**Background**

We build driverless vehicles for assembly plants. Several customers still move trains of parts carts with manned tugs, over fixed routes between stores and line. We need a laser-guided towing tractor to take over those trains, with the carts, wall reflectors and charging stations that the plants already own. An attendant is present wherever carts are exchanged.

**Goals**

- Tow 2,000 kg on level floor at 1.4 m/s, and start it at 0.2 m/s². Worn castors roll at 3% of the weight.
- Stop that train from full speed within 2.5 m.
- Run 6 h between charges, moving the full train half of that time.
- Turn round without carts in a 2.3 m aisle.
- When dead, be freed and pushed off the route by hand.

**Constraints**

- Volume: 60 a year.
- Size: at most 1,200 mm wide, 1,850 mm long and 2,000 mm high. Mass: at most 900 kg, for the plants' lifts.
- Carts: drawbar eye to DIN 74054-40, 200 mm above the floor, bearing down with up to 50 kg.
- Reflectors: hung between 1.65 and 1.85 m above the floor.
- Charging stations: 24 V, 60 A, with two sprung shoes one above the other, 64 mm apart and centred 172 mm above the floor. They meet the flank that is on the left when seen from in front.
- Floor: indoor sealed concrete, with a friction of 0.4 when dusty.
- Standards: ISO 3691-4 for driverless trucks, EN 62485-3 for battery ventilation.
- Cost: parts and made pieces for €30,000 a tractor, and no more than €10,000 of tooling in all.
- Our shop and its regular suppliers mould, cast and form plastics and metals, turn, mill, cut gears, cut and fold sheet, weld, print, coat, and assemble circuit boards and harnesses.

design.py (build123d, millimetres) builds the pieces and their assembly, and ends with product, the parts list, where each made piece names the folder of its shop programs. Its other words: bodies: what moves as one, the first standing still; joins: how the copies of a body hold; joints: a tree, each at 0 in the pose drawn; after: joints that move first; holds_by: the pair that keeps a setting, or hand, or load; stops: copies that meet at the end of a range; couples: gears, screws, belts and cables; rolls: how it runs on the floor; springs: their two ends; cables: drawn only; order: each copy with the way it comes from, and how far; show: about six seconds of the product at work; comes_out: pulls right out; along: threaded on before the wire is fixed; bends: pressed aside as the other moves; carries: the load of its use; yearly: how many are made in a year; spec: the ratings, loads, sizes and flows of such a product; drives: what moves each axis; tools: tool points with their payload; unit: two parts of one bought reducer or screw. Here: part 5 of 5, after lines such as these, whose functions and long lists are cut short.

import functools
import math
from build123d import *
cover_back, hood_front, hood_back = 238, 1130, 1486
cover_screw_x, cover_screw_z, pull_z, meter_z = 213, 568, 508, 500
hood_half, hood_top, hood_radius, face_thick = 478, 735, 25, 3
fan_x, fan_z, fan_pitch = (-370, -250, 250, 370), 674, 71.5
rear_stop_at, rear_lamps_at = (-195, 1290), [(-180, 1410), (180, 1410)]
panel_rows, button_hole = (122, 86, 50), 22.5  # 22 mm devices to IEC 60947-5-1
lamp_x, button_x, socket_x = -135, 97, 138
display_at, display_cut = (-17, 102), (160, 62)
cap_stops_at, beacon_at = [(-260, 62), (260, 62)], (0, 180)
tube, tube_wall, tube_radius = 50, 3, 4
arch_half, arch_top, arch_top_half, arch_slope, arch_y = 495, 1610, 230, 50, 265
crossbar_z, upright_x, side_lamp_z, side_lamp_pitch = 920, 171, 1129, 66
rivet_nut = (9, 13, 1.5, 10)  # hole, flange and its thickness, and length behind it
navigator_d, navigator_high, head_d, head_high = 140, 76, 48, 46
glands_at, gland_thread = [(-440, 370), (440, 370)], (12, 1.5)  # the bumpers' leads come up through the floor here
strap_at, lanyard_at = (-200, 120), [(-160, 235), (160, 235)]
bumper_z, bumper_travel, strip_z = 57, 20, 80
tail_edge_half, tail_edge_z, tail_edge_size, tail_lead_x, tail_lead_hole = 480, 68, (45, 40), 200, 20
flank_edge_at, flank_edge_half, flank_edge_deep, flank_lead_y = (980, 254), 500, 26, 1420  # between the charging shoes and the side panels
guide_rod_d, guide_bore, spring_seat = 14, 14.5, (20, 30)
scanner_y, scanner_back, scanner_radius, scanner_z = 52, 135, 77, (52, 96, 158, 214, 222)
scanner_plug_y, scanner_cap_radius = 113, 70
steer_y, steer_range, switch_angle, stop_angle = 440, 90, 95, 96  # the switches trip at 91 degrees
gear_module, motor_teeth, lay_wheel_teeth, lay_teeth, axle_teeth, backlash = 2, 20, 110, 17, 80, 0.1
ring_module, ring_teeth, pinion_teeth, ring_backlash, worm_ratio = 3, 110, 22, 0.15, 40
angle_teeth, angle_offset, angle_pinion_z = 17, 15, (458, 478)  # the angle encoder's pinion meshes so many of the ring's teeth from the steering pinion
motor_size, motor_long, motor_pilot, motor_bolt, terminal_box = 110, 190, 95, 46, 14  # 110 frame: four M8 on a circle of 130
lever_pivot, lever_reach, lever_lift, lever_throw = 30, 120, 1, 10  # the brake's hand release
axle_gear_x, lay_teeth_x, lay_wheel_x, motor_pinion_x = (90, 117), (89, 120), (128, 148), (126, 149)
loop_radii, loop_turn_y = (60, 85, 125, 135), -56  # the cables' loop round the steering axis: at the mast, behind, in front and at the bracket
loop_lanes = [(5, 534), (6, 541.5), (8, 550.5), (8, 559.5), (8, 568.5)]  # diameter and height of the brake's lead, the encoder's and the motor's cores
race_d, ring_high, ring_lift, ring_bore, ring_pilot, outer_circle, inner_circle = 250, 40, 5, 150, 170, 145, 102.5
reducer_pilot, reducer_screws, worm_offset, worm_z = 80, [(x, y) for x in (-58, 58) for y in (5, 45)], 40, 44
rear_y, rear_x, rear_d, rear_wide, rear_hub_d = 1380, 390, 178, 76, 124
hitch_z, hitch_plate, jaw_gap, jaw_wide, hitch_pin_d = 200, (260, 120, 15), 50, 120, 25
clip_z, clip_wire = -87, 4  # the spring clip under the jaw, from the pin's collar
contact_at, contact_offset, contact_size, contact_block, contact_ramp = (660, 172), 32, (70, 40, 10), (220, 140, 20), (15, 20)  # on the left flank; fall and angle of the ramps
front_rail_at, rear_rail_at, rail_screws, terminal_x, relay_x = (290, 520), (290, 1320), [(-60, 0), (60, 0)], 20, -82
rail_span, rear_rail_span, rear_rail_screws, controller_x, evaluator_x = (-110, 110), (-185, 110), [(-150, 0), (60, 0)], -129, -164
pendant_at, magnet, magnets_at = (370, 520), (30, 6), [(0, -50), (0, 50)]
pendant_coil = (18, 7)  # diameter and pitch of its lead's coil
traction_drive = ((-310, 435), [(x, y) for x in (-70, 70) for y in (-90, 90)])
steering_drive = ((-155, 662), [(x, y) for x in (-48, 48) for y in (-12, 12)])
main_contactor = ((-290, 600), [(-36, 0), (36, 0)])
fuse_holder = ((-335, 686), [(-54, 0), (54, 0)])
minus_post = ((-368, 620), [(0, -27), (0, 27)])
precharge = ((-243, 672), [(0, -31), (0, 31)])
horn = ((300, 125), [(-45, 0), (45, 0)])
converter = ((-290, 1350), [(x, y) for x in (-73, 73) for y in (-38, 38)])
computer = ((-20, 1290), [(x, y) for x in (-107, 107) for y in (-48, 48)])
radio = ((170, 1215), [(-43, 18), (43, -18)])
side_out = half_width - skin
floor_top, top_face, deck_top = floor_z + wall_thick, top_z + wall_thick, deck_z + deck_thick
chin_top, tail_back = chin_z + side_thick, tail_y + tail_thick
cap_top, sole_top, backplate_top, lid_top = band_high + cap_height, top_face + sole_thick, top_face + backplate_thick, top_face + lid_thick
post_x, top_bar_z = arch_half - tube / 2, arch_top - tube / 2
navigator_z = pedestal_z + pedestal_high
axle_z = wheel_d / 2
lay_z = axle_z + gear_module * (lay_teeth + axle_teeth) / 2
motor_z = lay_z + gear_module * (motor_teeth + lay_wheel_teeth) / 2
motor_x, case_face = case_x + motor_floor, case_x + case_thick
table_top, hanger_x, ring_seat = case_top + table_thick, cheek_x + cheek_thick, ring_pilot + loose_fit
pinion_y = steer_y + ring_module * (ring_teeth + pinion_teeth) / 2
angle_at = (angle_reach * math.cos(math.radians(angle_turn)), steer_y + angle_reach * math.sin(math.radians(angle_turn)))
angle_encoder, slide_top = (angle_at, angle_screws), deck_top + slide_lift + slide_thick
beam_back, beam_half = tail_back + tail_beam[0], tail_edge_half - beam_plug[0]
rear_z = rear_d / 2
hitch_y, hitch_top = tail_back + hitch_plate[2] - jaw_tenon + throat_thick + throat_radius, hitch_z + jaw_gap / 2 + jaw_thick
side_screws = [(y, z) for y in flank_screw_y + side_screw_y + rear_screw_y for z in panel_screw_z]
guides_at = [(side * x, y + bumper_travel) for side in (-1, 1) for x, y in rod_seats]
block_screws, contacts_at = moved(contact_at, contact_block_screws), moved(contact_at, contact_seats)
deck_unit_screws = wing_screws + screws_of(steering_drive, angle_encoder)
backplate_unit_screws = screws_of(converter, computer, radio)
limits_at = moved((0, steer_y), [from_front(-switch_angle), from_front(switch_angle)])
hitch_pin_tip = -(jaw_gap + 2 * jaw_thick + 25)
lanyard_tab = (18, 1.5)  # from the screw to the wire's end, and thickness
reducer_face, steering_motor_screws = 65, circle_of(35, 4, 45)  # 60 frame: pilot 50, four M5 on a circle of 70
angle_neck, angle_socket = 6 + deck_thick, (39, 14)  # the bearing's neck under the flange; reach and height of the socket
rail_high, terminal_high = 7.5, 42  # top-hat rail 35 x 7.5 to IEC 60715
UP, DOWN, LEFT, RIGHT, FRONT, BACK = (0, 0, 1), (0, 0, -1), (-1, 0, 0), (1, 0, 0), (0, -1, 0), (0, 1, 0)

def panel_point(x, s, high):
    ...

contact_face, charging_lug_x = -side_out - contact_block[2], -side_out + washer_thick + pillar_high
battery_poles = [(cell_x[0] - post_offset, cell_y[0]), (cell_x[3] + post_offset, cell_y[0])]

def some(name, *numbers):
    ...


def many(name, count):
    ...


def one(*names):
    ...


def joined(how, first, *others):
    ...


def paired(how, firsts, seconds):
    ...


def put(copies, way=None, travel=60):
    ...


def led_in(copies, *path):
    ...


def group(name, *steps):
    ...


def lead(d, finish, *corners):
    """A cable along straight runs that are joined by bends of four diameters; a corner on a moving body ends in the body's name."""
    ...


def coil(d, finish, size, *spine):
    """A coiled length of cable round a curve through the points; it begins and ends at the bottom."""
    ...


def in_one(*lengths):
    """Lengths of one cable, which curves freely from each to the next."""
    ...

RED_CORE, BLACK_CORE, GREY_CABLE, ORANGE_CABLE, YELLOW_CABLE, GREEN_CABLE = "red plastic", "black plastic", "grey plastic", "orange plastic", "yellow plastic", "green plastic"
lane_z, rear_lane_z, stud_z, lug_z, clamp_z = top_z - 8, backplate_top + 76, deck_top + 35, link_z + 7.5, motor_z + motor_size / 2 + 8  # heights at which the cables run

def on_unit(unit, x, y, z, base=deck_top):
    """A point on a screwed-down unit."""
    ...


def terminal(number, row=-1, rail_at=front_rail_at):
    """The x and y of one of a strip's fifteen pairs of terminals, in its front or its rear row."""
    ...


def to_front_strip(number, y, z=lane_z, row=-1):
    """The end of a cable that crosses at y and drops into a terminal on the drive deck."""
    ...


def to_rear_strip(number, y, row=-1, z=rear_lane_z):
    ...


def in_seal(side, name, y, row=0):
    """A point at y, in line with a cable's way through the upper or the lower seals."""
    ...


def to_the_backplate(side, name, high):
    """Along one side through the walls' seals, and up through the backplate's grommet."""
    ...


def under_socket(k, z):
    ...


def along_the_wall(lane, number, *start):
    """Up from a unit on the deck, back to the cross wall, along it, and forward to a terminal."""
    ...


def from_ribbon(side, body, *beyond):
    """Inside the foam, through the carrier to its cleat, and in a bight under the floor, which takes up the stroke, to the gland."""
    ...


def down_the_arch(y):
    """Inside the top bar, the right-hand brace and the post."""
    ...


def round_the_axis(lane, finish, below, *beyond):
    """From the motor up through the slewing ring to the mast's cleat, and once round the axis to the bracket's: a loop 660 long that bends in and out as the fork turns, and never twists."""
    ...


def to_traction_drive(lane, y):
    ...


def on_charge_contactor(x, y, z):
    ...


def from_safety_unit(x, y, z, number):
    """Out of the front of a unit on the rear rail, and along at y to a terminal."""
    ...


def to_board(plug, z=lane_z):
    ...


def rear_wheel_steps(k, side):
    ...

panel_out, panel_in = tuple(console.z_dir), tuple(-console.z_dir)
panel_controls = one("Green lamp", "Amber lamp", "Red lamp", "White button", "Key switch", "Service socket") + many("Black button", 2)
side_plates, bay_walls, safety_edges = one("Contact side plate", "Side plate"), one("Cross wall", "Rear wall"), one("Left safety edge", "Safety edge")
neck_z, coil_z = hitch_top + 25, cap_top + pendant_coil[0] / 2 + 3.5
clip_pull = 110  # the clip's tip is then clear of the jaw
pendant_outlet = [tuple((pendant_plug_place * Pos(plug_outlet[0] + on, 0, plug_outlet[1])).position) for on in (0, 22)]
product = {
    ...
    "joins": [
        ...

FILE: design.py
        *joined("press", "Turntable-1", "Ring dowel-1", "Diamond pin-5"),
        *joined("press", "Top plate-1", *many("Arch dowel", 2), *many("Lead bush", 2), "Socket seal-1"),
        *joined("crimp", "Arch top-1", "Rivet nut-1"),
        *joined("clamp", "Nose plate-1", "Edge trim-1"),
        *joined("press", "Axle-1", *many("Axle bearing inner", 2)),
        *joined("press", "Layshaft-1", *many("Lay bearing inner", 2)),
        *joined("press", "Wheel rim-1", "Drive tyre-1"),
        *joined("press", "Traction rotor-1", "Brake disc-1", "Encoder disc-1"),  # the brake's disc slides on a keyed, splined hub, and the encoder's has a set screw
        *[join for k in (1, 2) for join in joined("press", f"Rear hub-{k}", f"Rear tyre-{k}", *some("Rear bearing outer", 2 * k - 1, 2 * k))],
        *joined("press", "Hitch pin-1", "Pin handle-1"),
        *paired("press", many("Cap post", 4), many("Cap insert", 4)),  # knurled, and set in hot
        *joined("glue", "Cap-1", *many("Cap post", 4)),
        *paired("glue", many("Bumper carrier", 2), safety_edges),
        *paired("glue", safety_edges, many("Contact strip", 2)),
        *joined("glue", "Tail edge-1", "Tail beam-1", "Tail strip-1"),
        *paired("glue", side_plates, many("Flank edge", 2)),
        *paired("glue", many("Flank edge", 2), many("Flank strip", 2)),
        *paired("press", side_plates, many("Flank bush", 2)),
        *paired("snap", many("Rear hub", 2), many("Circlip", 2)),
        *joined("snap", "Front cover-1", *many("Pull", 2), "Meter-1"),
        *paired("snap", one("Battery lid", "Drive lid"), many("Lid pull", 2)),
        *joined("rests", "Top plate-1", "Battery lid-1"),
        *joined("snap", "Control panel-1", "Display-1"),
        *joined("snap", "Rail-1", "Terminals-1"),
        *joined("snap", "Rear rail-1", "Terminals-2", *one("Safety relay", "Safety controller", "Edge evaluator")),
        *joined("rests", "Tray side-1", *some("Cell", 1, 2, 4, 5, 7, 8, 10, 11)),
        *joined("rests", "Tray side-2", *some("Cell", 2, 3, 5, 6, 8, 9, 11, 12)),
        *paired("rests", many("Tray side", 2), many("Row packing", 2)),
        *[join for sheet in many("End packing", 2) for join in paired("rests", many("Tray side", 2), [sheet] * 2)],
        *joined("glue", "Traction motor-1", "Lead clamp-1"),
        *joined("glue", "Pendant-1", *many("Magnet", 2)),
        *joined("magnet", "Drive lid-1", *many("Magnet", 2)),
        # The battery plug and the pendant's plug are listed as one unit with their sockets; both pull out by hand
    ],
    "joints": [
        {"name": "steering", "type": "hinge", "on": "frame", "moves": "fork", "at": [0, steer_y, table_top + ring_high / 2], "axis": UP, "range": [-steer_range, steer_range]},
        {"name": "drive wheel", "type": "hinge", "on": "fork", "moves": "drive wheel", "at": [0, steer_y, axle_z], "axis": RIGHT},
        {"name": "layshaft", "type": "hinge", "on": "fork", "moves": "layshaft", "at": [lay_teeth_x[1], steer_y, lay_z], "axis": RIGHT},
        {"name": "traction rotor", "type": "hinge", "on": "fork", "moves": "traction rotor", "at": [0, steer_y, motor_z], "axis": RIGHT},
        {"name": "brake release", "type": "hinge", "on": "fork", "moves": "brake lever", "at": [motor_x - motor_long - lever_pivot, steer_y, motor_z], "axis": FRONT, "range": [0, lever_throw], "holds_by": one("Brake lever", "Brake")},
        {"name": "steering pinion", "type": "hinge", "on": "frame", "moves": "steering pinion", "at": [0, pinion_y, deck_top], "axis": UP},
        {"name": "steering rotor", "type": "hinge", "on": "frame", "moves": "steering rotor", "at": [reducer_face, pinion_y - worm_offset, deck_top + worm_z], "axis": RIGHT},
        {"name": "angle pinion", "type": "hinge", "on": "frame", "moves": "angle pinion", "at": [*angle_at, deck_top], "axis": UP},
        *[{"name": name, "type": "hinge", "on": "frame", "moves": name, "at": [side * rear_x, rear_y, rear_z], "axis": RIGHT} for name, side in (("left wheel", -1), ("right wheel", 1))],
        *[{"name": name, "type": "slide", "on": "frame", "moves": name, "at": [*guide, bumper_z], "axis": BACK, "range": [0, bumper_travel]} for name, guide in (("left bumper", guides_at[1]), ("right bumper", guides_at[4]))],
        {"name": "laser head", "type": "hinge", "on": "frame", "moves": "laser head", "at": [0, arch_y, navigator_z + navigator_high], "axis": UP},
        # The pin is lifted by hand and falls back onto its collar; the clip under the jaw keeps it from jumping out
        {"name": "hitch pin", "type": "slide", "on": "frame", "moves": "hitch pin", "at": [0, hitch_y, hitch_top], "axis": UP, "range": [0, 5 - hitch_pin_tip], "comes_out": True, "holds_by": "hand", "after": {"pin clip": clip_pull}},
        {"name": "pin clip", "type": "slide", "on": "hitch pin", "moves": "pin clip", "at": [0, hitch_y, hitch_top + clip_z], "axis": RIGHT, "range": [0, clip_pull], "comes_out": True, "holds_by": one("Pin clip", "Hitch pin")},
    ],
    "stops": [stop for name, k in (("left bumper", 1), ("right bumper", 2)) for stop in (
        {"joint": name, "at": 0, "between": [f"Guide rod-{3 * k - 1}", f"Guide block-{3 * k - 1}"]},
        {"joint": name, "at": bumper_travel, "between": [f"Bumper carrier-{k}", f"Guide block-{3 * k - 1}"]})] + [{"joint": "hitch pin", "at": 0, "between": ["Hitch pin-1", "Hitch jaw-2"]}],
    "bends": [["Pin clip-1", "Hitch pin-1"]],
    "springs": [{"copy": f"Bumper spring-{k + 1}", "from": ["left bumper" if x < 0 else "right bumper", [x, y - bumper_travel, bumper_z]], "to": ["frame", [x, y + spring_seat[1], bumper_z]]} for k, (x, y) in enumerate(guides_at)],
    "couples": [
        {"follows": "layshaft", "drive": "drive wheel", "ratio": -axle_teeth / lay_teeth, "between": ["Layshaft-1", "Axle gear-1"]},
        {"follows": "traction rotor", "drive": "layshaft", "ratio": -lay_wheel_teeth / motor_teeth, "between": ["Motor pinion-1", "Lay wheel-1"]},
        {"follows": "steering pinion", "drive": "steering", "ratio": -ring_teeth / pinion_teeth, "between": ["Steering pinion-1", "Slewing gear-1"]},
        {"follows": "steering rotor", "drive": "steering pinion", "ratio": worm_ratio, "between": ["Worm-1", "Worm wheel-1"], "unit": True},
        {"follows": "angle pinion", "drive": "steering", "ratio": -ring_teeth / angle_teeth, "between": ["Angle pinion-1", "Slewing gear-1"]},
    ],
    # Wheel: 5 Nm x 25.9 x 0.95, and 2.4 times that at the drive's 200 A. Steering: 1.27 Nm x 200 x 0.6; the drive limits its peak to twice that.
    "drives": [
        {"joint": "drive wheel", "by": ["Traction motor-1", "Traction rotor-1"], "rated": 123, "peak": 295, "speed": 630, "brake": True},
        {"joint": "steering", "by": ["Steering motor-1", "Steering rotor-1"], "rated": 150, "peak": 300, "speed": 60, "brake": False},
        {"joint": "laser head", "by": ["Navigation scanner-1", "Laser head-1"], "rated": 0.02, "peak": 0.04, "speed": 2160, "brake": False},
    ],
    "rolls": {"along": FRONT, "wheels": [["drive wheel", "Drive tyre-1"], ["left wheel", "Rear tyre-1"], ["right wheel", "Rear tyre-2"]], "driven_by": "drive wheel"},
    "tools": [{"on": "Hitch jaw-1", "at": [0, hitch_y, hitch_z], "payload_kg": 50}],  # the drawbar's weight; it tows 2000 kg
    "carries": [{"on": ["Hitch jaw-1"], "newtons": 500}],
    "spec": {"size": [1060, 1650, 1762], "grams": 800000, "volts": 24, "watts": 2100, "run_hours": 6,
             "loads": [{"on": "Hitch jaw-1", "newtons": 1200, "way": BACK, "at": [0, hitch_y, hitch_z - jaw_gap / 2 - 7]},
                       {"on": "Hitch jaw-2", "newtons": 1200, "way": BACK, "at": [0, hitch_y, hitch_z + jaw_gap / 2 + 7]}]},
    # Rails
    #   Power, 24 V: twelve cells (320 Ah), plug 175 A, slow fuse 125 A, main contactor; 25 mm2 cores. It feeds the drives' power stages only.
    #     The precharge unit lies across the contactor and fills their 20 mF with 2.4 A at most; the contactor closes after 1 s, when both report 23 V.
    #   Charging, 24 V 60 A, by 16 mm2 cores to a fuse of 80 A and the plug: the socket directly, so that a switched-off or flat tractor charges;
    #     the side contacts through the charge contactor, so that they are dead until it has docked.
    #   Control, 24 V 10 A: fuse 15 A, isolated converter (switched on by the key), rear strip, trunk, front strip. It feeds both drives' logic, so their encoders work through every stop.
    #     Its cores are 1.5 mm2 as far as the strips and the IO board, and every thinner lead lies behind a branch fuse. The IO board's own fuse of 4 A guards its loads.
    #     Rear strip: 3 A for the computer with all that it feeds; 2 A each for the safety controller, the safety relay and the edge evaluator.
    #     Front strip: 3 A for the safety scanner; 2 A each for the pendant, for the display with the meter, and for both drives' logic.
    #   Safe, 24 V 2 A: the safety controller works the safety relay, whose contacts lie in the leads of the drives' safe torque off and the brake; every stop cuts the drives and drops the brake.
    #     The main contactor's coil and the precharge unit have a safe output each. A stop button, a ribbon switch or a fault opens both; a scanner's trip leaves the contactor closed.
    #   Logic, 5 V 0.5 A: a regulator on the IO board; each servo drive feeds its own encoder from its logic supply.
    # Loads
    #   Traction motor (80 A, 200 A peak) and its encoder: traction drive, three 16 mm2 cores through the slewing ring. Brake (1 A): IO board, from the safe rail, with a 24 V clamp for a quick drop.
    #   Steering motor (20 A, 60 A peak) and its absolute encoder: steering drive. Steering limit switches: IO board. Angle encoder on the slewing ring: safety controller, which also feeds it.
    #   Horn, beacon, left lamps, right lamps (each a side and a rear lamp), fans, charge contactor's coil: an output each of the IO board, by way of the strips.
    #   Five ribbon switches, on three inputs of the edge evaluator by way of the strips and the trunk: one for each bumper's, and one for both flanks', which are wired through to the tail's and its end resistor.
    #   Safety controller's inputs: the three stop buttons on two channels, and the edge evaluator's outputs (both reset by the white button); the safety scanner's outputs (it restarts by itself);
    #     the traction encoder and the angle encoder; the key (off, solo, towing); the pendant's enabling switch; the main contactor's mirror contact, which bars a start if it has welded;
    #     the brake lever's switch and the socket's pilot contact, either of which bars driving. The pilot breaks first and stops the charger.
    #   By the steering angle the controller picks the scanner's field (straight, or one of three to either side) and limits the wheel to 1.4 m/s up to 9 degrees, 0.7 to 18, 0.3 to 45 and 0.05 beyond:
    #     no flank then moves sideways faster than 0.3 m/s, and no corner backward faster than 0.03. When towing it also limits the angle to suit the carts: 40 degrees for 1 m from eye to axle.
    #   On its own it drives forward only. To reverse, or to back off a tripped scanner or bumper, the pendant's enabling switch is held, and the controller limits the speed to 0.1 m/s.
    #     The pendant's coiled lead reaches round to the hitch.
    #   Black buttons: the display's inputs. Panel lamps: the computer's outputs, by way of the strips. Display, meter, pendant, IO board and both drives: the computer's CAN bus.
    #     It runs at 250 kbit/s between two end resistors of 120 Ohm, in the computer and on the IO board; the other units branch off at the front strip.
    #   Navigation scanner, radio and service socket: the computer's Ethernet ports, with power on the same cable. Antenna: radio.
    # The cables are tied to the walls and to each other every 150; the ties, and the lugs and ferrules on bought units, aren't drawn
    "cables": [
        # Battery to plug, fuse, contactor and drives
        lead(10, RED_CORE, *[(battery_poles[0][0], battery_poles[0][1] - on, lug_z) for on in (44, 78)], (-110, 794, lug_z), (-110, 742, 562), (-194, 742, 562)),
        lead(10, BLACK_CORE, *[(battery_poles[1][0], battery_poles[1][1] - on, lug_z) for on in (44, 102)], (0, 742, 532), (-194, 742, 532)),
        lead(10, RED_CORE, (-330, 745, 556), (-360, 745, 556), (-392, 776, 542), *[in_seal(-1, "plus", y) for y in (776, 664)], on_unit(fuse_holder, -40, -13, 32)),
        lead(10, BLACK_CORE, (-330, 745, 534), (-360, 745, 534), (-392, 776, 528), *[in_seal(-1, "minus", y) for y in (776, 620)], on_unit(minus_post, -17, 0, 18)),
        lead(10, RED_CORE, on_unit(fuse_holder, 30, -10, 35), on_unit(main_contactor, -15, 32, 35)),
        lead(10, RED_CORE, on_unit(main_contactor, -15, -32, 35), on_unit(traction_drive, 5, 100, 35)),
        lead(10, BLACK_CORE, on_unit(minus_post, 1, -11, 35), on_unit(traction_drive, -50, 100, 35)),
        lead(8, GREY_CABLE, on_unit(traction_drive, 50, 100, 35), (-260, 564, stud_z), (-180, 564, stud_z), on_unit(steering_drive, -25, -45, 35)),
        *[lead(3, RED_CORE, on_unit(precharge, x, -24, 31), (precharge[0][0] + x, main_contactor[0][1] + y, deck_top + 31), on_unit(main_contactor, -8, y, 31)) for x, y in ((-12, 27), (8, -27))],
        # Charging
        lead(8, RED_CORE, *[(charging_lug_x + 7, contact_at[0], contacts_at[1][1] + on) for on in (44, 96)], on_charge_contactor(-15, -80, 35), on_charge_contactor(-15, -32, 35)),
        lead(8, RED_CORE, on_charge_contactor(-15, 32, 35), on_charge_contactor(-15, 70, 35), (-430, 640, 450), (-430, 640, 553), on_unit(fuse_holder, -37, 6, 43)),
        lead(8, BLACK_CORE, *[(charging_lug_x + 7, contact_at[0] - on, contacts_at[0][1]) for on in (44, 78)], (-436, 588, 548), on_unit(minus_post, -10, -4, 38)),
        lead(8, RED_CORE, under_socket(0, top_face), under_socket(0, 444), *[in_seal(-1, "charge plus", y, 1) for y in (800, 668)], (-420, 699, 490), (-420, 699, 564), on_unit(fuse_holder, -40, 13, 54)),
        lead(8, BLACK_CORE, under_socket(1, top_face), under_socket(1, 458), *[in_seal(-1, "charge minus", y, 1) for y in (800, 604)], (-440, 604, 560), on_unit(minus_post, -11, -2, 50)),
        lead(4, YELLOW_CABLE, under_socket(2, top_face), under_socket(2, 550), in_seal(-1, "pilot", 1242), (-328, 1242, 550), (-328, 1242, 676), *to_rear_strip(7, 1242, z=676)),
        lead(4, GREY_CABLE, on_charge_contactor(0, 23, 14), on_charge_contactor(0, 50, 14), (430, 706, 430), (430, 610, 430), (430, 610, 556), *to_front_strip(13, 610, 556, 1)),
        # Motors, encoders and brake; the five in the loop are drag-chain cables, tied into an upright ribbon
        *[round_the_axis(lane, ORANGE_CABLE, [(x, steer_y, motor_z + motor_size / 2 + terminal_box)], *to_traction_drive(lane, 45)) for lane, x in ((2, -4), (3, 5), (4, 14))],
        round_the_axis(1, GREEN_CABLE, [(-148, steer_y - 8, motor_z + 27), *[(x, steer_y - 12, clamp_z) for x in (-148, -22)]], *to_traction_drive(1, 66)),
        round_the_axis(0, GREY_CABLE, [(x, steer_y + 10, clamp_z) for x in (-104, -30)], *[(-loop_radii[3], 522, z) for z in (loop_lanes[0][1], lane_z)], (-100, 556, lane_z), (200, 556, lane_z),
                       (222, 578, lane_z), *to_front_strip(3, 578, row=1)),
        lead(4, GREY_CABLE, *to_board("brake", 568)[::-1], (*terminal(3.5), 568), (*terminal(3.5), deck_top + terminal_high)),
        lead(6, GREEN_CABLE, on_unit(traction_drive, -75, 40, 16), (-458, 475, 519), *to_the_backplate(-1, "traction encoder", 686), (148, 1200, 686), (148, rear_rail_at[1] - 48, 686)),
        lead(6, YELLOW_CABLE, *[on_unit(angle_encoder, angle_socket[0] + on, 0, z) for on, z in ((0, angle_socket[1]), (20, angle_socket[1]), (70, 4))], (385, angle_at[1], deck_top + 4), (385, 650, deck_top + 4),
             *to_the_backplate(1, "angle encoder", 648), (160, 1209, 648), (160, rear_rail_at[1] - 48, 648)),
        lead(9, ORANGE_CABLE, *[(x, y, deck_top + worm_z) for x, y in ((-107, 691), (150, 691), (150, 638))]),
        lead(6, GREEN_CABLE, *[(x, y, deck_top + worm_z) for x, y in ((-107, 702), (179, 702), (179, 636))]),
        lead(4, BLACK_CORE, (*limits_at[0], deck_top + 32), (*limits_at[0], 566), (-205, 238, 566), (205, 238, 566), (230, 385, 566), *to_board("left limit", 566)),
        lead(4, BLACK_CORE, (*limits_at[1], deck_top + 32), (*limits_at[1], 560), *to_board("right limit", 560)),
        # CAN and safe torque off
        lead(7, GREY_CABLE, on_unit(traction_drive, 82, -66, 25), on_unit(traction_drive, 112, -66, 25), (-198, 228, 545), (215, 228, 545), (205, 612, 545), *to_front_strip(2, 612, 558, 1)),
        lead(6, GREY_CABLE, on_unit(traction_drive, 75, 66, 50), (-188, 501, 560), on_unit(steering_drive, -33, -45, 48)),
        # The main contactor's coil, the traction drive's logic supply, the mirror contact, the precharge unit's coil and the steering drive's logic supply
        along_the_wall(0, 11, *[on_unit(main_contactor, 0, y, 12) for y in (-23, -44)]),
        along_the_wall(1, 10, *[on_unit(traction_drive, 28, y, 14) for y in (90, 110)]),
        along_the_wall(2, 9, *[on_unit(main_contactor, 14, y, 40) for y in (-22, -44)]),
        along_the_wall(3, 8, on_unit(precharge, 0, -10, 40)),
        along_the_wall(4, 6, on_unit(steering_drive, 37, 0, 56)),
        # Control supply, the trunk and the IO board
        lead(4, RED_CORE, (*fuse_holder[0], deck_top + 40), (*fuse_holder[0], 580), (-420, 655, 580), (-464, 650, 540), *to_the_backplate(-1, "control plus", 626), on_unit(converter, -50, -50, 25, backplate_top)),
        lead(4, BLACK_CORE, (*minus_post[0], deck_top + 58), (*minus_post[0], 585), (-464, 620, 560), (-464, 650, 532), *to_the_backplate(-1, "control minus", 618), on_unit(converter, -40, -50, 17, backplate_top)),
        lead(8, GREY_CABLE, on_unit(converter, 50, 50, 21, backplate_top), (-240, 1445, 622), *to_rear_strip(8, 1445, 1)),
        lead(12, GREY_CABLE, (*terminal(15, 1), deck_top + terminal_high), (*terminal(15, 1), 589), (terminal(15)[0], 615, 589), *to_the_backplate(1, "trunk", 695), *to_rear_strip(11, 0, z=695)[1:]),
        lead(7, GREY_CABLE, on_unit(computer, 60, 65, 24, backplate_top), (40, 1395, 625), *to_rear_strip(2, 1395, 1)),
        *[lead(7, YELLOW_CABLE, *from_safety_unit(x, y, z, number)) for x, y, z, number in ((relay_x, 1240, 690, 3), (controller_x + 10, 1228, 682, 2), (evaluator_x, 1216, 698, 1))],
        lead(6, GREY_CABLE, *to_board("supply")[::-1], (300, 470, lane_z), (300, 502, lane_z), (300, 502, deck_top + terminal_high)),
        lead(7, GREY_CABLE, *to_board("outputs")[::-1], (340, 470, lane_z), (340, 502, lane_z), (340, 502, deck_top + terminal_high)),
        # Scanners, radio and service socket
        lead(8, YELLOW_CABLE, (0, scanner_plug_y, scanner_z[4] + 14), (0, scanner_plug_y, 562), *to_front_strip(1, scanner_plug_y, 562)),
        lead(6, GREEN_CABLE, (0, arch_y + 5, navigator_z), (0, arch_y + 5, top_bar_z), *down_the_arch(arch_y + 6), *to_the_backplate(1, "navigator", 668), (366, 1185, 668), (290, 1185, 668), (20, 1185, 640), on_unit(computer, 40, -65, 39, backplate_top)),
        lead(3, BLACK_CORE, (0, arch_y, arch_top - tube + 8 - rivet_nut[2]), (0, arch_y, top_bar_z), *down_the_arch(arch_y - 6), (462, 330, 520), in_seal(1, "antenna", 400), *to_the_backplate(1, "antenna", 645), (250, 1215, 615), on_unit(radio, 36, 0, 14, backplate_top)),
        lead(6, GREEN_CABLE, on_unit(radio, -36, -17, 14, backplate_top), (60, 1198, 615), on_unit(computer, 80, -65, 14, backplate_top)),
        lead(5, GREEN_CABLE, panel_point(socket_x, panel_rows[2], -40), panel_point(socket_x, panel_rows[2], -85), (386, 100, 558), (386, 260, 558), in_seal(1, "service", 400), *to_the_backplate(1, "service", 658),
             (270, 1175, 658), (-20, 1175, 640), on_unit(computer, 0, -65, 39, backplate_top)),
        # The nose: panel, stop buttons, beacon, meter and horn
        *[lead(3, GREY_CABLE, panel_point(button_x, s, -40), panel_point(button_x, s, -56), panel_point(45, 82 + s / 4, -56), panel_point(45, 82 + s / 4, -30)) for s in panel_rows[::2]],
        lead(3, YELLOW_CABLE, panel_point(button_x, panel_rows[1], -40), panel_point(button_x, panel_rows[1], -66), (button_x, 142, 576), *to_front_strip(7.5, 142, 576)),
        *[lead(3, GREY_CABLE, panel_point(lamp_x, s, -40), panel_point(lamp_x, s, -60), (lamp_x, 50 + 0.8 * s, 566), *to_front_strip(number, 50 + 0.8 * s, 566)) for s, number in zip(panel_rows, (5, 11, 15))],
        lead(7, GREY_CABLE, panel_point(*display_at, -30), panel_point(*display_at, -70), (display_at[0], 135, 572), *to_front_strip(2, 135, 572)),
        lead(5, GREY_CABLE, panel_point(socket_x, panel_rows[0], -40), panel_point(socket_x, panel_rows[0], -66), (socket_x, 150, lane_z), *to_front_strip(3, 150)),
        lead(6, GREY_CABLE, panel_point(socket_x, panel_rows[1], -40), panel_point(socket_x, panel_rows[1], -66), (socket_x, 124, 570), *to_front_strip(4, 124, 570)),
        *[lead(5, YELLOW_CABLE, (x, y, cap_top - 42), (x, y, z), *to_front_strip(number, y, z)) for (x, y), z, number in zip(cap_stops_at, (570, 578), (10, 12))],
        lead(5, GREY_CABLE, (*beacon_at, cap_top - 16), (0, 172, 578), *to_front_strip(6, 172, 578)),
        lead(5, GREY_CABLE, (0, 45, meter_z), (0, 85, meter_z), (120, 85, 556), *to_front_strip(8, 85, 558)),
        lead(4, GREY_CABLE, (*horn[0], chin_top + 50), (*horn[0], 530), *to_front_strip(9, 160, 566)),
        # Side lamps and the bumpers' ribbon switches
        *[lead(4, GREY_CABLE, (side * arch_half, arch_y, side_lamp_z), (side * (post_x - 8), arch_y, side_lamp_z), (side * (post_x - 8), arch_y, 566), (side * 420, y, 566), *to_front_strip(number, y, 566))
          for side, y, number in ((-1, 216, 13), (1, 300, 14))],
        from_ribbon(-1, "left bumper", (-415, 564, 460), (-415, 564, 574), (200, 564, 574), (222, 592, 574), *to_front_strip(5, 592, 574, 1)),
        from_ribbon(1, "right bumper", (415, 590, 460), (415, 590, 566), *to_front_strip(14, 590, 566, 1)),
        lead(4, YELLOW_CABLE, (tail_lead_x, beam_back, tail_edge_z), (tail_lead_x, 1380, tail_edge_z), (tail_lead_x, 1380, 470), (326, 1232, 470), (326, 1232, 680), *to_rear_strip(10, 0, z=680)[1:]),
        # The flanks' ribbon switches: along the shelf, and up through the backplate's right-hand grommet
        *[lead(4, YELLOW_CABLE, *[(side * x, flank_lead_y, z) for x, z in ((side_out, flank_edge_at[1]), (470, flank_edge_at[1]), (470, 206))],
               (up_x, flank_lead_y, 206), (up_x, up_y, 206), (up_x, up_y, high), *to_rear_strip(number, 0, z=high)[1:])
          for side, up_x, up_y, high, number in ((-1, 330, 1243, 668, 14), (1, 337, 1244, 656, 15))],
        # Lanyards of the hitch pin, round its neck, and of its clip; both hang clear of the drawbar's swing
        lead(2, "stainless steel", *[(lanyard_at[0][0], tail_back + 4, lanyard_at[0][1] - on) for on in (lanyard_tab[0] + 4, 40)], *[(*at, "hitch pin") for at in ((-150, hitch_y - 29, 110), (-110, hitch_y - 29, 110), (-110, hitch_y - 29, neck_z))],
             *[(x, hitch_y + y, neck_z, "hitch pin") for x, y in ((-30, -2), (-12, -14), (14, -14), (14, 14), (-12, 14), (-30, 1))]),
        lead(2, "stainless steel", *[(lanyard_at[1][0], tail_back + 4, lanyard_at[1][1] - on) for on in (lanyard_tab[0] + 4, 40)],
             *[(*at, "pin clip") for at in ((105, hitch_y - 8, 105), (75, hitch_y + 9, 105), (54, hitch_y + 9, hitch_top + clip_z))]),
        # In the hood: fans, lamps and the rear stop button
        *[lead(3, BLACK_CORE, (x + 30, hood_front + face_thick + 25, fan_z + 32), (x + 30, 1172 + 4 * k, fan_z + 32), *to_rear_strip(number, 1172 + 4 * k, z=fan_z + 32)) for k, (x, number) in enumerate(zip(fan_x, (4, 5, 9, 13)))],
        *[lead(4, GREY_CABLE, (x, y, hood_top - 16), (x, y, z), *to_rear_strip(number, y, 1, z)) for (x, y), z, number in zip(rear_lamps_at, (684, 692), (4, 6))],
        lead(5, YELLOW_CABLE, (*rear_stop_at, hood_top - 40.5), (*rear_stop_at, 672), (-150, 1256, 672), *to_rear_strip(6, 1256, z=672)),
        # The pendant's cable is heat-set to a coil, and lies over the cap's right shoulder
        in_one(lead(6, "black rubber", *pendant_outlet, (225, 128, cap_top + 6)),
               coil(6, "black rubber", pendant_coil, (255, 140, coil_z), (350, 160, coil_z), (450, 186, coil_z), (503, 220, coil_z - 5), (514, 270, 680), (506, 322, 640), (465, 350, lid_top + 14)),
               lead(6, "black rubber", (435, 362, lid_top + 6), (pendant_at[0], 368, lid_top + 16), (pendant_at[0], pendant_at[1] - 101, lid_top + 16))),
    ],
    "order": [
        put(["Floor-1"]), put(["Nose plate-1", *bay_walls], UP), put(["Drive deck-1"], UP, 120), put(one("Power wing", "Control wing"), UP, 120),
        put(["Shelf-1"], BACK), put(many("Wheel cheek", 4), DOWN), put(["Tail plate-1"], BACK), put(["Tail beam-1"], BACK), put(["Contact side plate-1"], LEFT), put(["Side plate-1"], RIGHT),
        put(many("Skirt", 2), UP), put(["Chin plate-1"], FRONT, 200), put(many("Battery fin", 2) + many("Guide bar", 4), UP, 520), put(["Top plate-1"], UP), put(some("Lug", 1, 2), FRONT), put(some("Lug", *range(3, 11)), UP),
        put(many("Arch dowel", 2), UP, 30), put(many("Tray pin", 2), UP, 520), put(many("Lid peg", 4), UP, 20),
        put(one("Power seal", "Charging seal", "Signal seal"), BACK, 20), put(["Control seal-1", "Signal seal-2"], FRONT, 20), put(["Tail bush-1"], FRONT, 80), put(["Beam plug-1"], LEFT, 30), put(["Beam plug-2"], RIGHT, 30),
        *[led_in([f"Gland-{k}"], (0, 0, 30), (-x, 0, 0), (0, 0, -160)) for k, (x, _) in enumerate(glands_at, 1)], put(many("Lead grommet", 2), UP, 20), put(["Chin grommet-1"], DOWN, 280),
        *[led_in([copy], (0, 0, -20), (100 * inward, 0, 0), (0, along, 0), (0, 0, 120)) for copy, inward, along in (("Lead bush-1", 1, 150), ("Lead bush-2", -1, 150), ("Socket seal-1", 1, -50))],
        led_in(["Edge trim-1"], (0, 0, 14), (0, 200, 0), (0, 0, 100)),
        *rear_wheel_steps(1, -1), *rear_wheel_steps(2, 1),
        group("hitch", put(["Hitch plate-1"]), put(many("Hitch jaw", 2), BACK), put(["Hitch throat-1"], BACK, 110)),
        put(["@hitch"], BACK), put(many("Hitch bolt", 4), BACK), *[led_in(many(name, 4), (0, -120, 0), (0, 0, -300)) for name in ("Hitch washer", "Hitch nut")],
        put(["Antistatic strap-1"], FRONT), put(["Strap screw-1"], FRONT), put(many("Lanyard tab", 2), BACK), put(many("Lanyard screw", 2), BACK), put(["Tail edge-1"], BACK), put(["Tail strip-1"], BACK),
        *[step for k, outward, inward in ((1, LEFT, RIGHT), (2, RIGHT, LEFT))
          for step in (put([f"Flank bush-{k}"], inward, 20), put([f"Flank edge-{k}"], outward), put([f"Flank strip-{k}"], outward))],

        group("axle", put(["Axle-1"]), put(["Hub key-1"], BACK, 20)),
        group("layshaft", put(["Layshaft-1"]), put(["Lay key-1"], UP, 20), put(["Lay bearing outer-1", "Lay bearing inner-1"], LEFT, 30)),
        group("wheel", put(["Wheel rim-1"]), put(["Drive tyre-1"], LEFT, 110), put(["Wheel hub-1"], RIGHT, 100), put(many("Wheel bolt", 6), LEFT, 80)),
        group("turntable", put(["Hanger-1"]), put(["Cheek dowel-1", "Diamond pin-2"], LEFT, 30), put(["Table dowel-2", "Diamond pin-4"], UP, 30), put(["Turntable-1"], UP), put(some("Table screw", 5, 6, 7, 8), UP),
              put(["Ring dowel-1", "Diamond pin-5"], UP, 30), put(["Stop post-1"], UP), put(["Post screw-1"], DOWN, 50)),
        group("traction motor", put(one("Traction motor", "Traction rotor")), put(["Motor pinion-1"], RIGHT, 50), put(["Pinion washer-1"], RIGHT, 30), put(["Pinion screw-1"], RIGHT, 40),
              put(one("Brake", "Brake disc", "Brake lever"), LEFT, 90), put(many("Brake screw", 3), LEFT, 70), put(one("Encoder", "Encoder disc"), LEFT, 40), put(many("Encoder screw", 2), LEFT, 40), put(["Lead clamp-1"], UP, 20)),

        group("steered unit",
              put(["Gear case-1"]), put(["Axle seal-1"], RIGHT, 110), put(["Axle bearing outer-1", "Axle bearing inner-1"], RIGHT, 100), put(["Retainer-1"], RIGHT, 90), put(many("Retainer screw", 4), RIGHT, 90),
              put(one("Case dowel", "Diamond pin"), RIGHT, 30), put(["Table dowel-1", "Diamond pin-3"], UP, 30),
              put(["@axle"], LEFT, 80), put(["Gear key-1"], RIGHT, 90), put(["@layshaft"], RIGHT, 110), put(["Axle gear-1"], RIGHT, 110), put(["Axle washer-1"], RIGHT), put(["Axle screw-1"], RIGHT, 70),
              # The layshaft stands on an anvil through the case while its second bearing is pressed on; the cap then shuts the hole
              put(["Lay wheel-1"], RIGHT), put(["Lay spacer-1"], RIGHT, 30), put(["Lay bearing outer-2", "Lay bearing inner-2"], RIGHT, 30), put(["Sealing cap-1"], LEFT, 20),
              put(["Case cover-1"], RIGHT, 40), put(many("Case screw", 10) + many("Sealing ring", 3), RIGHT, 50), put(many("Filler plug", 2) + ["Breather-1"], RIGHT, 30),
              put(["@turntable"], UP, 200), put(many("Table screw", 4), UP), put(one("Slewing gear", "Slewing race"), UP), put(many("Ring bolt", 8), UP),
              # Wheel and motor go in from the side, under the turntable, and come out so for service
              put(["@wheel"], LEFT, 240), put(["Axle spacer-1"], LEFT), put(["Axle bearing outer-2", "Axle bearing inner-2"], LEFT, 30), put(["Axle washer-2"], LEFT, 30), put(["Axle screw-2"], LEFT, 40),
              put(["Fork cheek-1"], LEFT, 120), put(many("Cheek bolt", 4), LEFT, 130), put(["@traction motor"], LEFT, 340), put(many("Motor screw", 4), LEFT, 300)),
        put(some("Stop post", 2, 3), DOWN, 460), put(some("Post screw", 2, 3), UP, 140),
        put(["@steered unit"], DOWN, 480), put(many("Race bolt", 8), UP, 140),
        put(many("Slide post", 4), UP, 110), led_in(["Slide plate-1"], (0, 0, 20), (0, 110, 0), (0, 0, 100)), put(many("Slide screw", 4), UP, 100),
        *[step for k, name in ((1, "Cable mast"), (2, "Cable bracket"))
          for step in (group(name.lower(), put(one(name)), put([f"Cleat-{k}"], RIGHT, 30), put(some("Cleat screw", 2 * k - 1, 2 * k), RIGHT, 30)), put([f"@{name.lower()}"], UP, 160))],
        put(many("Mast screw", 4), UP, 160), put(many("Limit switch", 2), UP, 130), put(many("Limit nut", 2), UP, 100), put(one("Angle encoder", "Angle pinion"), UP, 160),
        group("steering gearmotor",
              put(one("Reducer", "Worm", "Worm wheel")), put(one("Steering motor", "Steering rotor"), RIGHT, 50), put(many("Steering screw", 4), RIGHT, 150),
              put(["Steering pinion-1"], DOWN), put(["Pinion washer-2"], DOWN, 20), put(["Pinion screw-2"], DOWN, 30)),
        put(["@steering gearmotor"], UP, 170), put(many("Reducer screw", 4), UP, 110),

        put(one("Traction drive", "Steering drive", "Main contactor", "Precharge unit", "Fuse holder", "Minus post", "Rail") + many("Standoff", 4), UP, 110), put(["IO board-1"], UP, 100),
        put(many("Deck screw", len(deck_unit_screws)) + many("Board screw", 4) + many("Rail screw", 2), UP, 110), put(["Terminals-1"], UP, 100),
        led_in(["Charge contactor-1"], (0, -90, 0), (-260, 0, 0)), put(many("Contactor screw", 2), FRONT, 70), put(["Charge socket-1"], UP), put(["Horn-1"], FRONT, 200), put(many("Unit screw", 4), UP, 70),
        led_in(one("Plug housing", "Battery plug"), (0, 20, 0), (0, 0, 100)), put(many("Plug screw", 2), BACK, 50),
        group("charging contacts", put(["Contact block-1"]), put(many("Block sleeve", 4) + many("Contact sleeve", 2), LEFT, 30), put(many("Charging contact", 2), LEFT, 20), put(many("Contact screw", 2), LEFT, 70),
              put(many("Contact washer", 2), RIGHT, 50), put(many("Contact pillar", 2), RIGHT, 50)),
        put(["@charging contacts"], LEFT), put(many("Block washer", 4), LEFT, 20), put(many("Block screw", 4), LEFT, 40), put(many("Charging lug", 2), RIGHT, 30), put(many("Contact nut", 2), RIGHT, 30),
        group("controls", put(["Backplate-1"]), put(many("Plate grommet", 2), UP, 20), put(one("Converter", "Computer", "Radio", "Rear rail"), UP),
              put(many("Control screw", len(backplate_unit_screws)) + some("Rail screw", 3, 4), UP, 80), put(["Terminals-2", *one("Safety relay", "Safety controller", "Edge evaluator")], UP, 30)),
        put(["@controls"], UP), put(many("Backplate screw", 4), UP),

        put(many("Guide block", 6), DOWN), put(many("Guide sleeve", 12), DOWN), put(many("Guide washer", 12), DOWN, 20), put(many("Guide screw", 12), DOWN), put(many("Guide rod", 6), BACK, 110), put(many("Bumper spring", 6), FRONT),
        *[step for k, inward in ((1, RIGHT), (2, LEFT)) for step in (
            group(f"carrier {k}", put([f"Bumper carrier-{k}"]), put([f"Bumper rib-{k}"], UP, 40), put([f"Carrier bush-{k}"], inward, 20), put([f"Lead cleat-{k}"], UP, 30), put(some("Rib screw", 2 * k - 1, 2 * k), DOWN, 30)),
            put([f"@carrier {k}"], DOWN))],
        put(many("Rod screw", 6), FRONT, 30), put(safety_edges, FRONT, 540), put(many("Contact strip", 2), FRONT, 540),
        group("safety scanner", put(one("Safety scanner", "Scanner window", "Scanner cap", "Scanner display")), put(["Scanner bracket-1"], BACK), put(many("Scanner screw", 4), BACK, 70)),
        put(["@safety scanner"], FRONT, 220), put(many("Bracket screw", 4), FRONT, 220),

        group("battery", put(["Tray side-1"]), put(["Tray side-2"], BACK), put(["Tray end-1"], LEFT), put(["Tray end-2"], RIGHT), put(["Lug-11"], FRONT), *[put([copy], UP, 480) for copy in many("Cell", 12)],
              put(many("Row packing", 2), UP, 480), put(many("End packing", 2), UP, 480), put(many("Cell link", 11) + many("Cable lug", 2), UP), put(many("Pole bolt", 24), UP)),
        put(["@battery"], UP, 700), put(many("Tray screw", 4), UP, 560),

        group("control panel", put(["Control panel-1"]), put(one("Display", "Display window") + many("Display key", 5), panel_out), put(panel_controls, panel_out),
              put(one("Pendant socket", "Pendant plug"), panel_out), put(many("Device nut", 9), panel_in)),
        group("cap", put(["Cap-1"]), put(many("Cap post", 4), DOWN, 110), put(many("Cap insert", 4), DOWN, 20),
              put(["@control panel"], panel_out, 90), put(many("Panel screw", 4), panel_out, 30), put(many("Panel nut", 4), panel_in, 20),
              put(one("Stop switch", "Stop head"), UP), put(["Stop switch-2", "Stop head-2"], UP), put(one("Beacon base", "Beacon body", "Beacon lens"), UP), put(many("Cap nut", 3), DOWN, 110)),
        put(["@cap"], UP), put(many("Cap screw", 4), DOWN, 40),
        group("navigation scanner", put(["Pedestal-1"]), put(many("Scanner dowel", 2), UP, 40), put(one("Navigation scanner", "Laser head"), UP), put(many("Pedestal screw", 4), DOWN)),
        group("arch", put(["Arch sole-1"]), put(many("Arch post", 2) + many("Upright", 2), UP), put(["Crossbar-1"], FRONT), put(many("Arch brace", 2), FRONT), put(["Arch top-1"], UP), put(["Scanner seat-1"], UP),
              put(["Arch grommet-1"], UP, 20), put(many("Push screw", 3), DOWN, 20), put(["@navigation scanner"], UP), put(many("Pull screw", 3), DOWN), put(["Rivet nut-1"], DOWN, 20), put(["Antenna-1"], DOWN, 30),
              put(["Side lamp-1"], LEFT), put(["Side lamp-2"], RIGHT), put(some("Lamp screw", 1, 2), LEFT, 30), put(some("Lamp screw", 3, 4), RIGHT, 30)),
        put(["@arch"], UP, 300), led_in(many("Arch screw", 8), (0, 0, 40), (0, 120, 0)),

        group("hood face", put(["Hood face-1"]), put(["Hood ledge-1"], BACK), put(many("Fan", 4), BACK), put(many("Fan guard", 4), FRONT), put(many("Fan screw", 8), FRONT, 30)),
        put(["@hood face"], UP, 160), put(many("Face screw", 4), FRONT, 30),
        group("rear hood", put(["Rear hood-1"]), put(["Hood back-1"], BACK), put(many("Rear lamp", 2) + ["Stop collar-1"], UP), put(["Stop switch-3", "Stop head-3"], UP), put(many("Hood nut", 3), DOWN, 140)),
        put(["@rear hood"], UP, 160), put(some("Hood screw", 1, 2), LEFT, 40), put(some("Hood screw", 3, 4), RIGHT, 40),
        group("front cover", put(["Front cover-1"]), put(many("Cover rest", 4), DOWN, 20), put(many("Pull", 2), FRONT), put(one("Meter", "Meter face"), FRONT)),
        put(["@front cover"], FRONT, 280), put(many("Front screw", 2), FRONT, 30), put(["Side panel-1"], LEFT), put(["Side panel-2"], RIGHT), put(["Rear panel-1"], BACK, 500),
        put(many("Cover screw", len(side_screws)), LEFT, 30), put(some("Cover screw", *range(len(side_screws) + 1, 2 * len(side_screws) + 1)), RIGHT, 30),
        group("battery lid", put(["Battery lid-1"]), put(["Lid pull-1"], UP)), led_in(["@battery lid"], (0, 0, 10), (0, -20, 0), (0, 0, 200)),
        group("drive lid", put(["Drive lid-1"]), put(["Lid pull-2"], UP)), put(["@drive lid"], UP), put(many("Lid screw", 4), UP, 30),
        group("pendant", put(["Pendant-1"]), put(many("Magnet", 2), DOWN, 20)), put(["@pendant"], UP),
        group("hitch pin", put(["Hitch pin-1"]), put(["Pin handle-1"], RIGHT, 80)), put(["@hitch pin"], UP, 120), put(["Pin clip-1"], RIGHT, clip_pull),
    ],
    "show": [
        {"move": {"pin clip": clip_pull, "laser head": 180}, "seconds": 0.5},
        {"move": {"hitch pin": 95, "laser head": 360}, "seconds": 0.5},
        {"move": {"hitch pin": 0, "laser head": 540}, "seconds": 0.5},
        {"move": {"pin clip": 0, "laser head": 720}, "seconds": 0.5},
        {"move": {"drive wheel": 450, "laser head": 1440}, "seconds": 2},
        {"move": {"steering": 60, "laser head": 1800}, "seconds": 1},
        {"move": {"steering": -60, "laser head": 2520}, "seconds": 2},
        {"move": {"steering": 0, "laser head": 2880}, "seconds": 1},
    ],
}
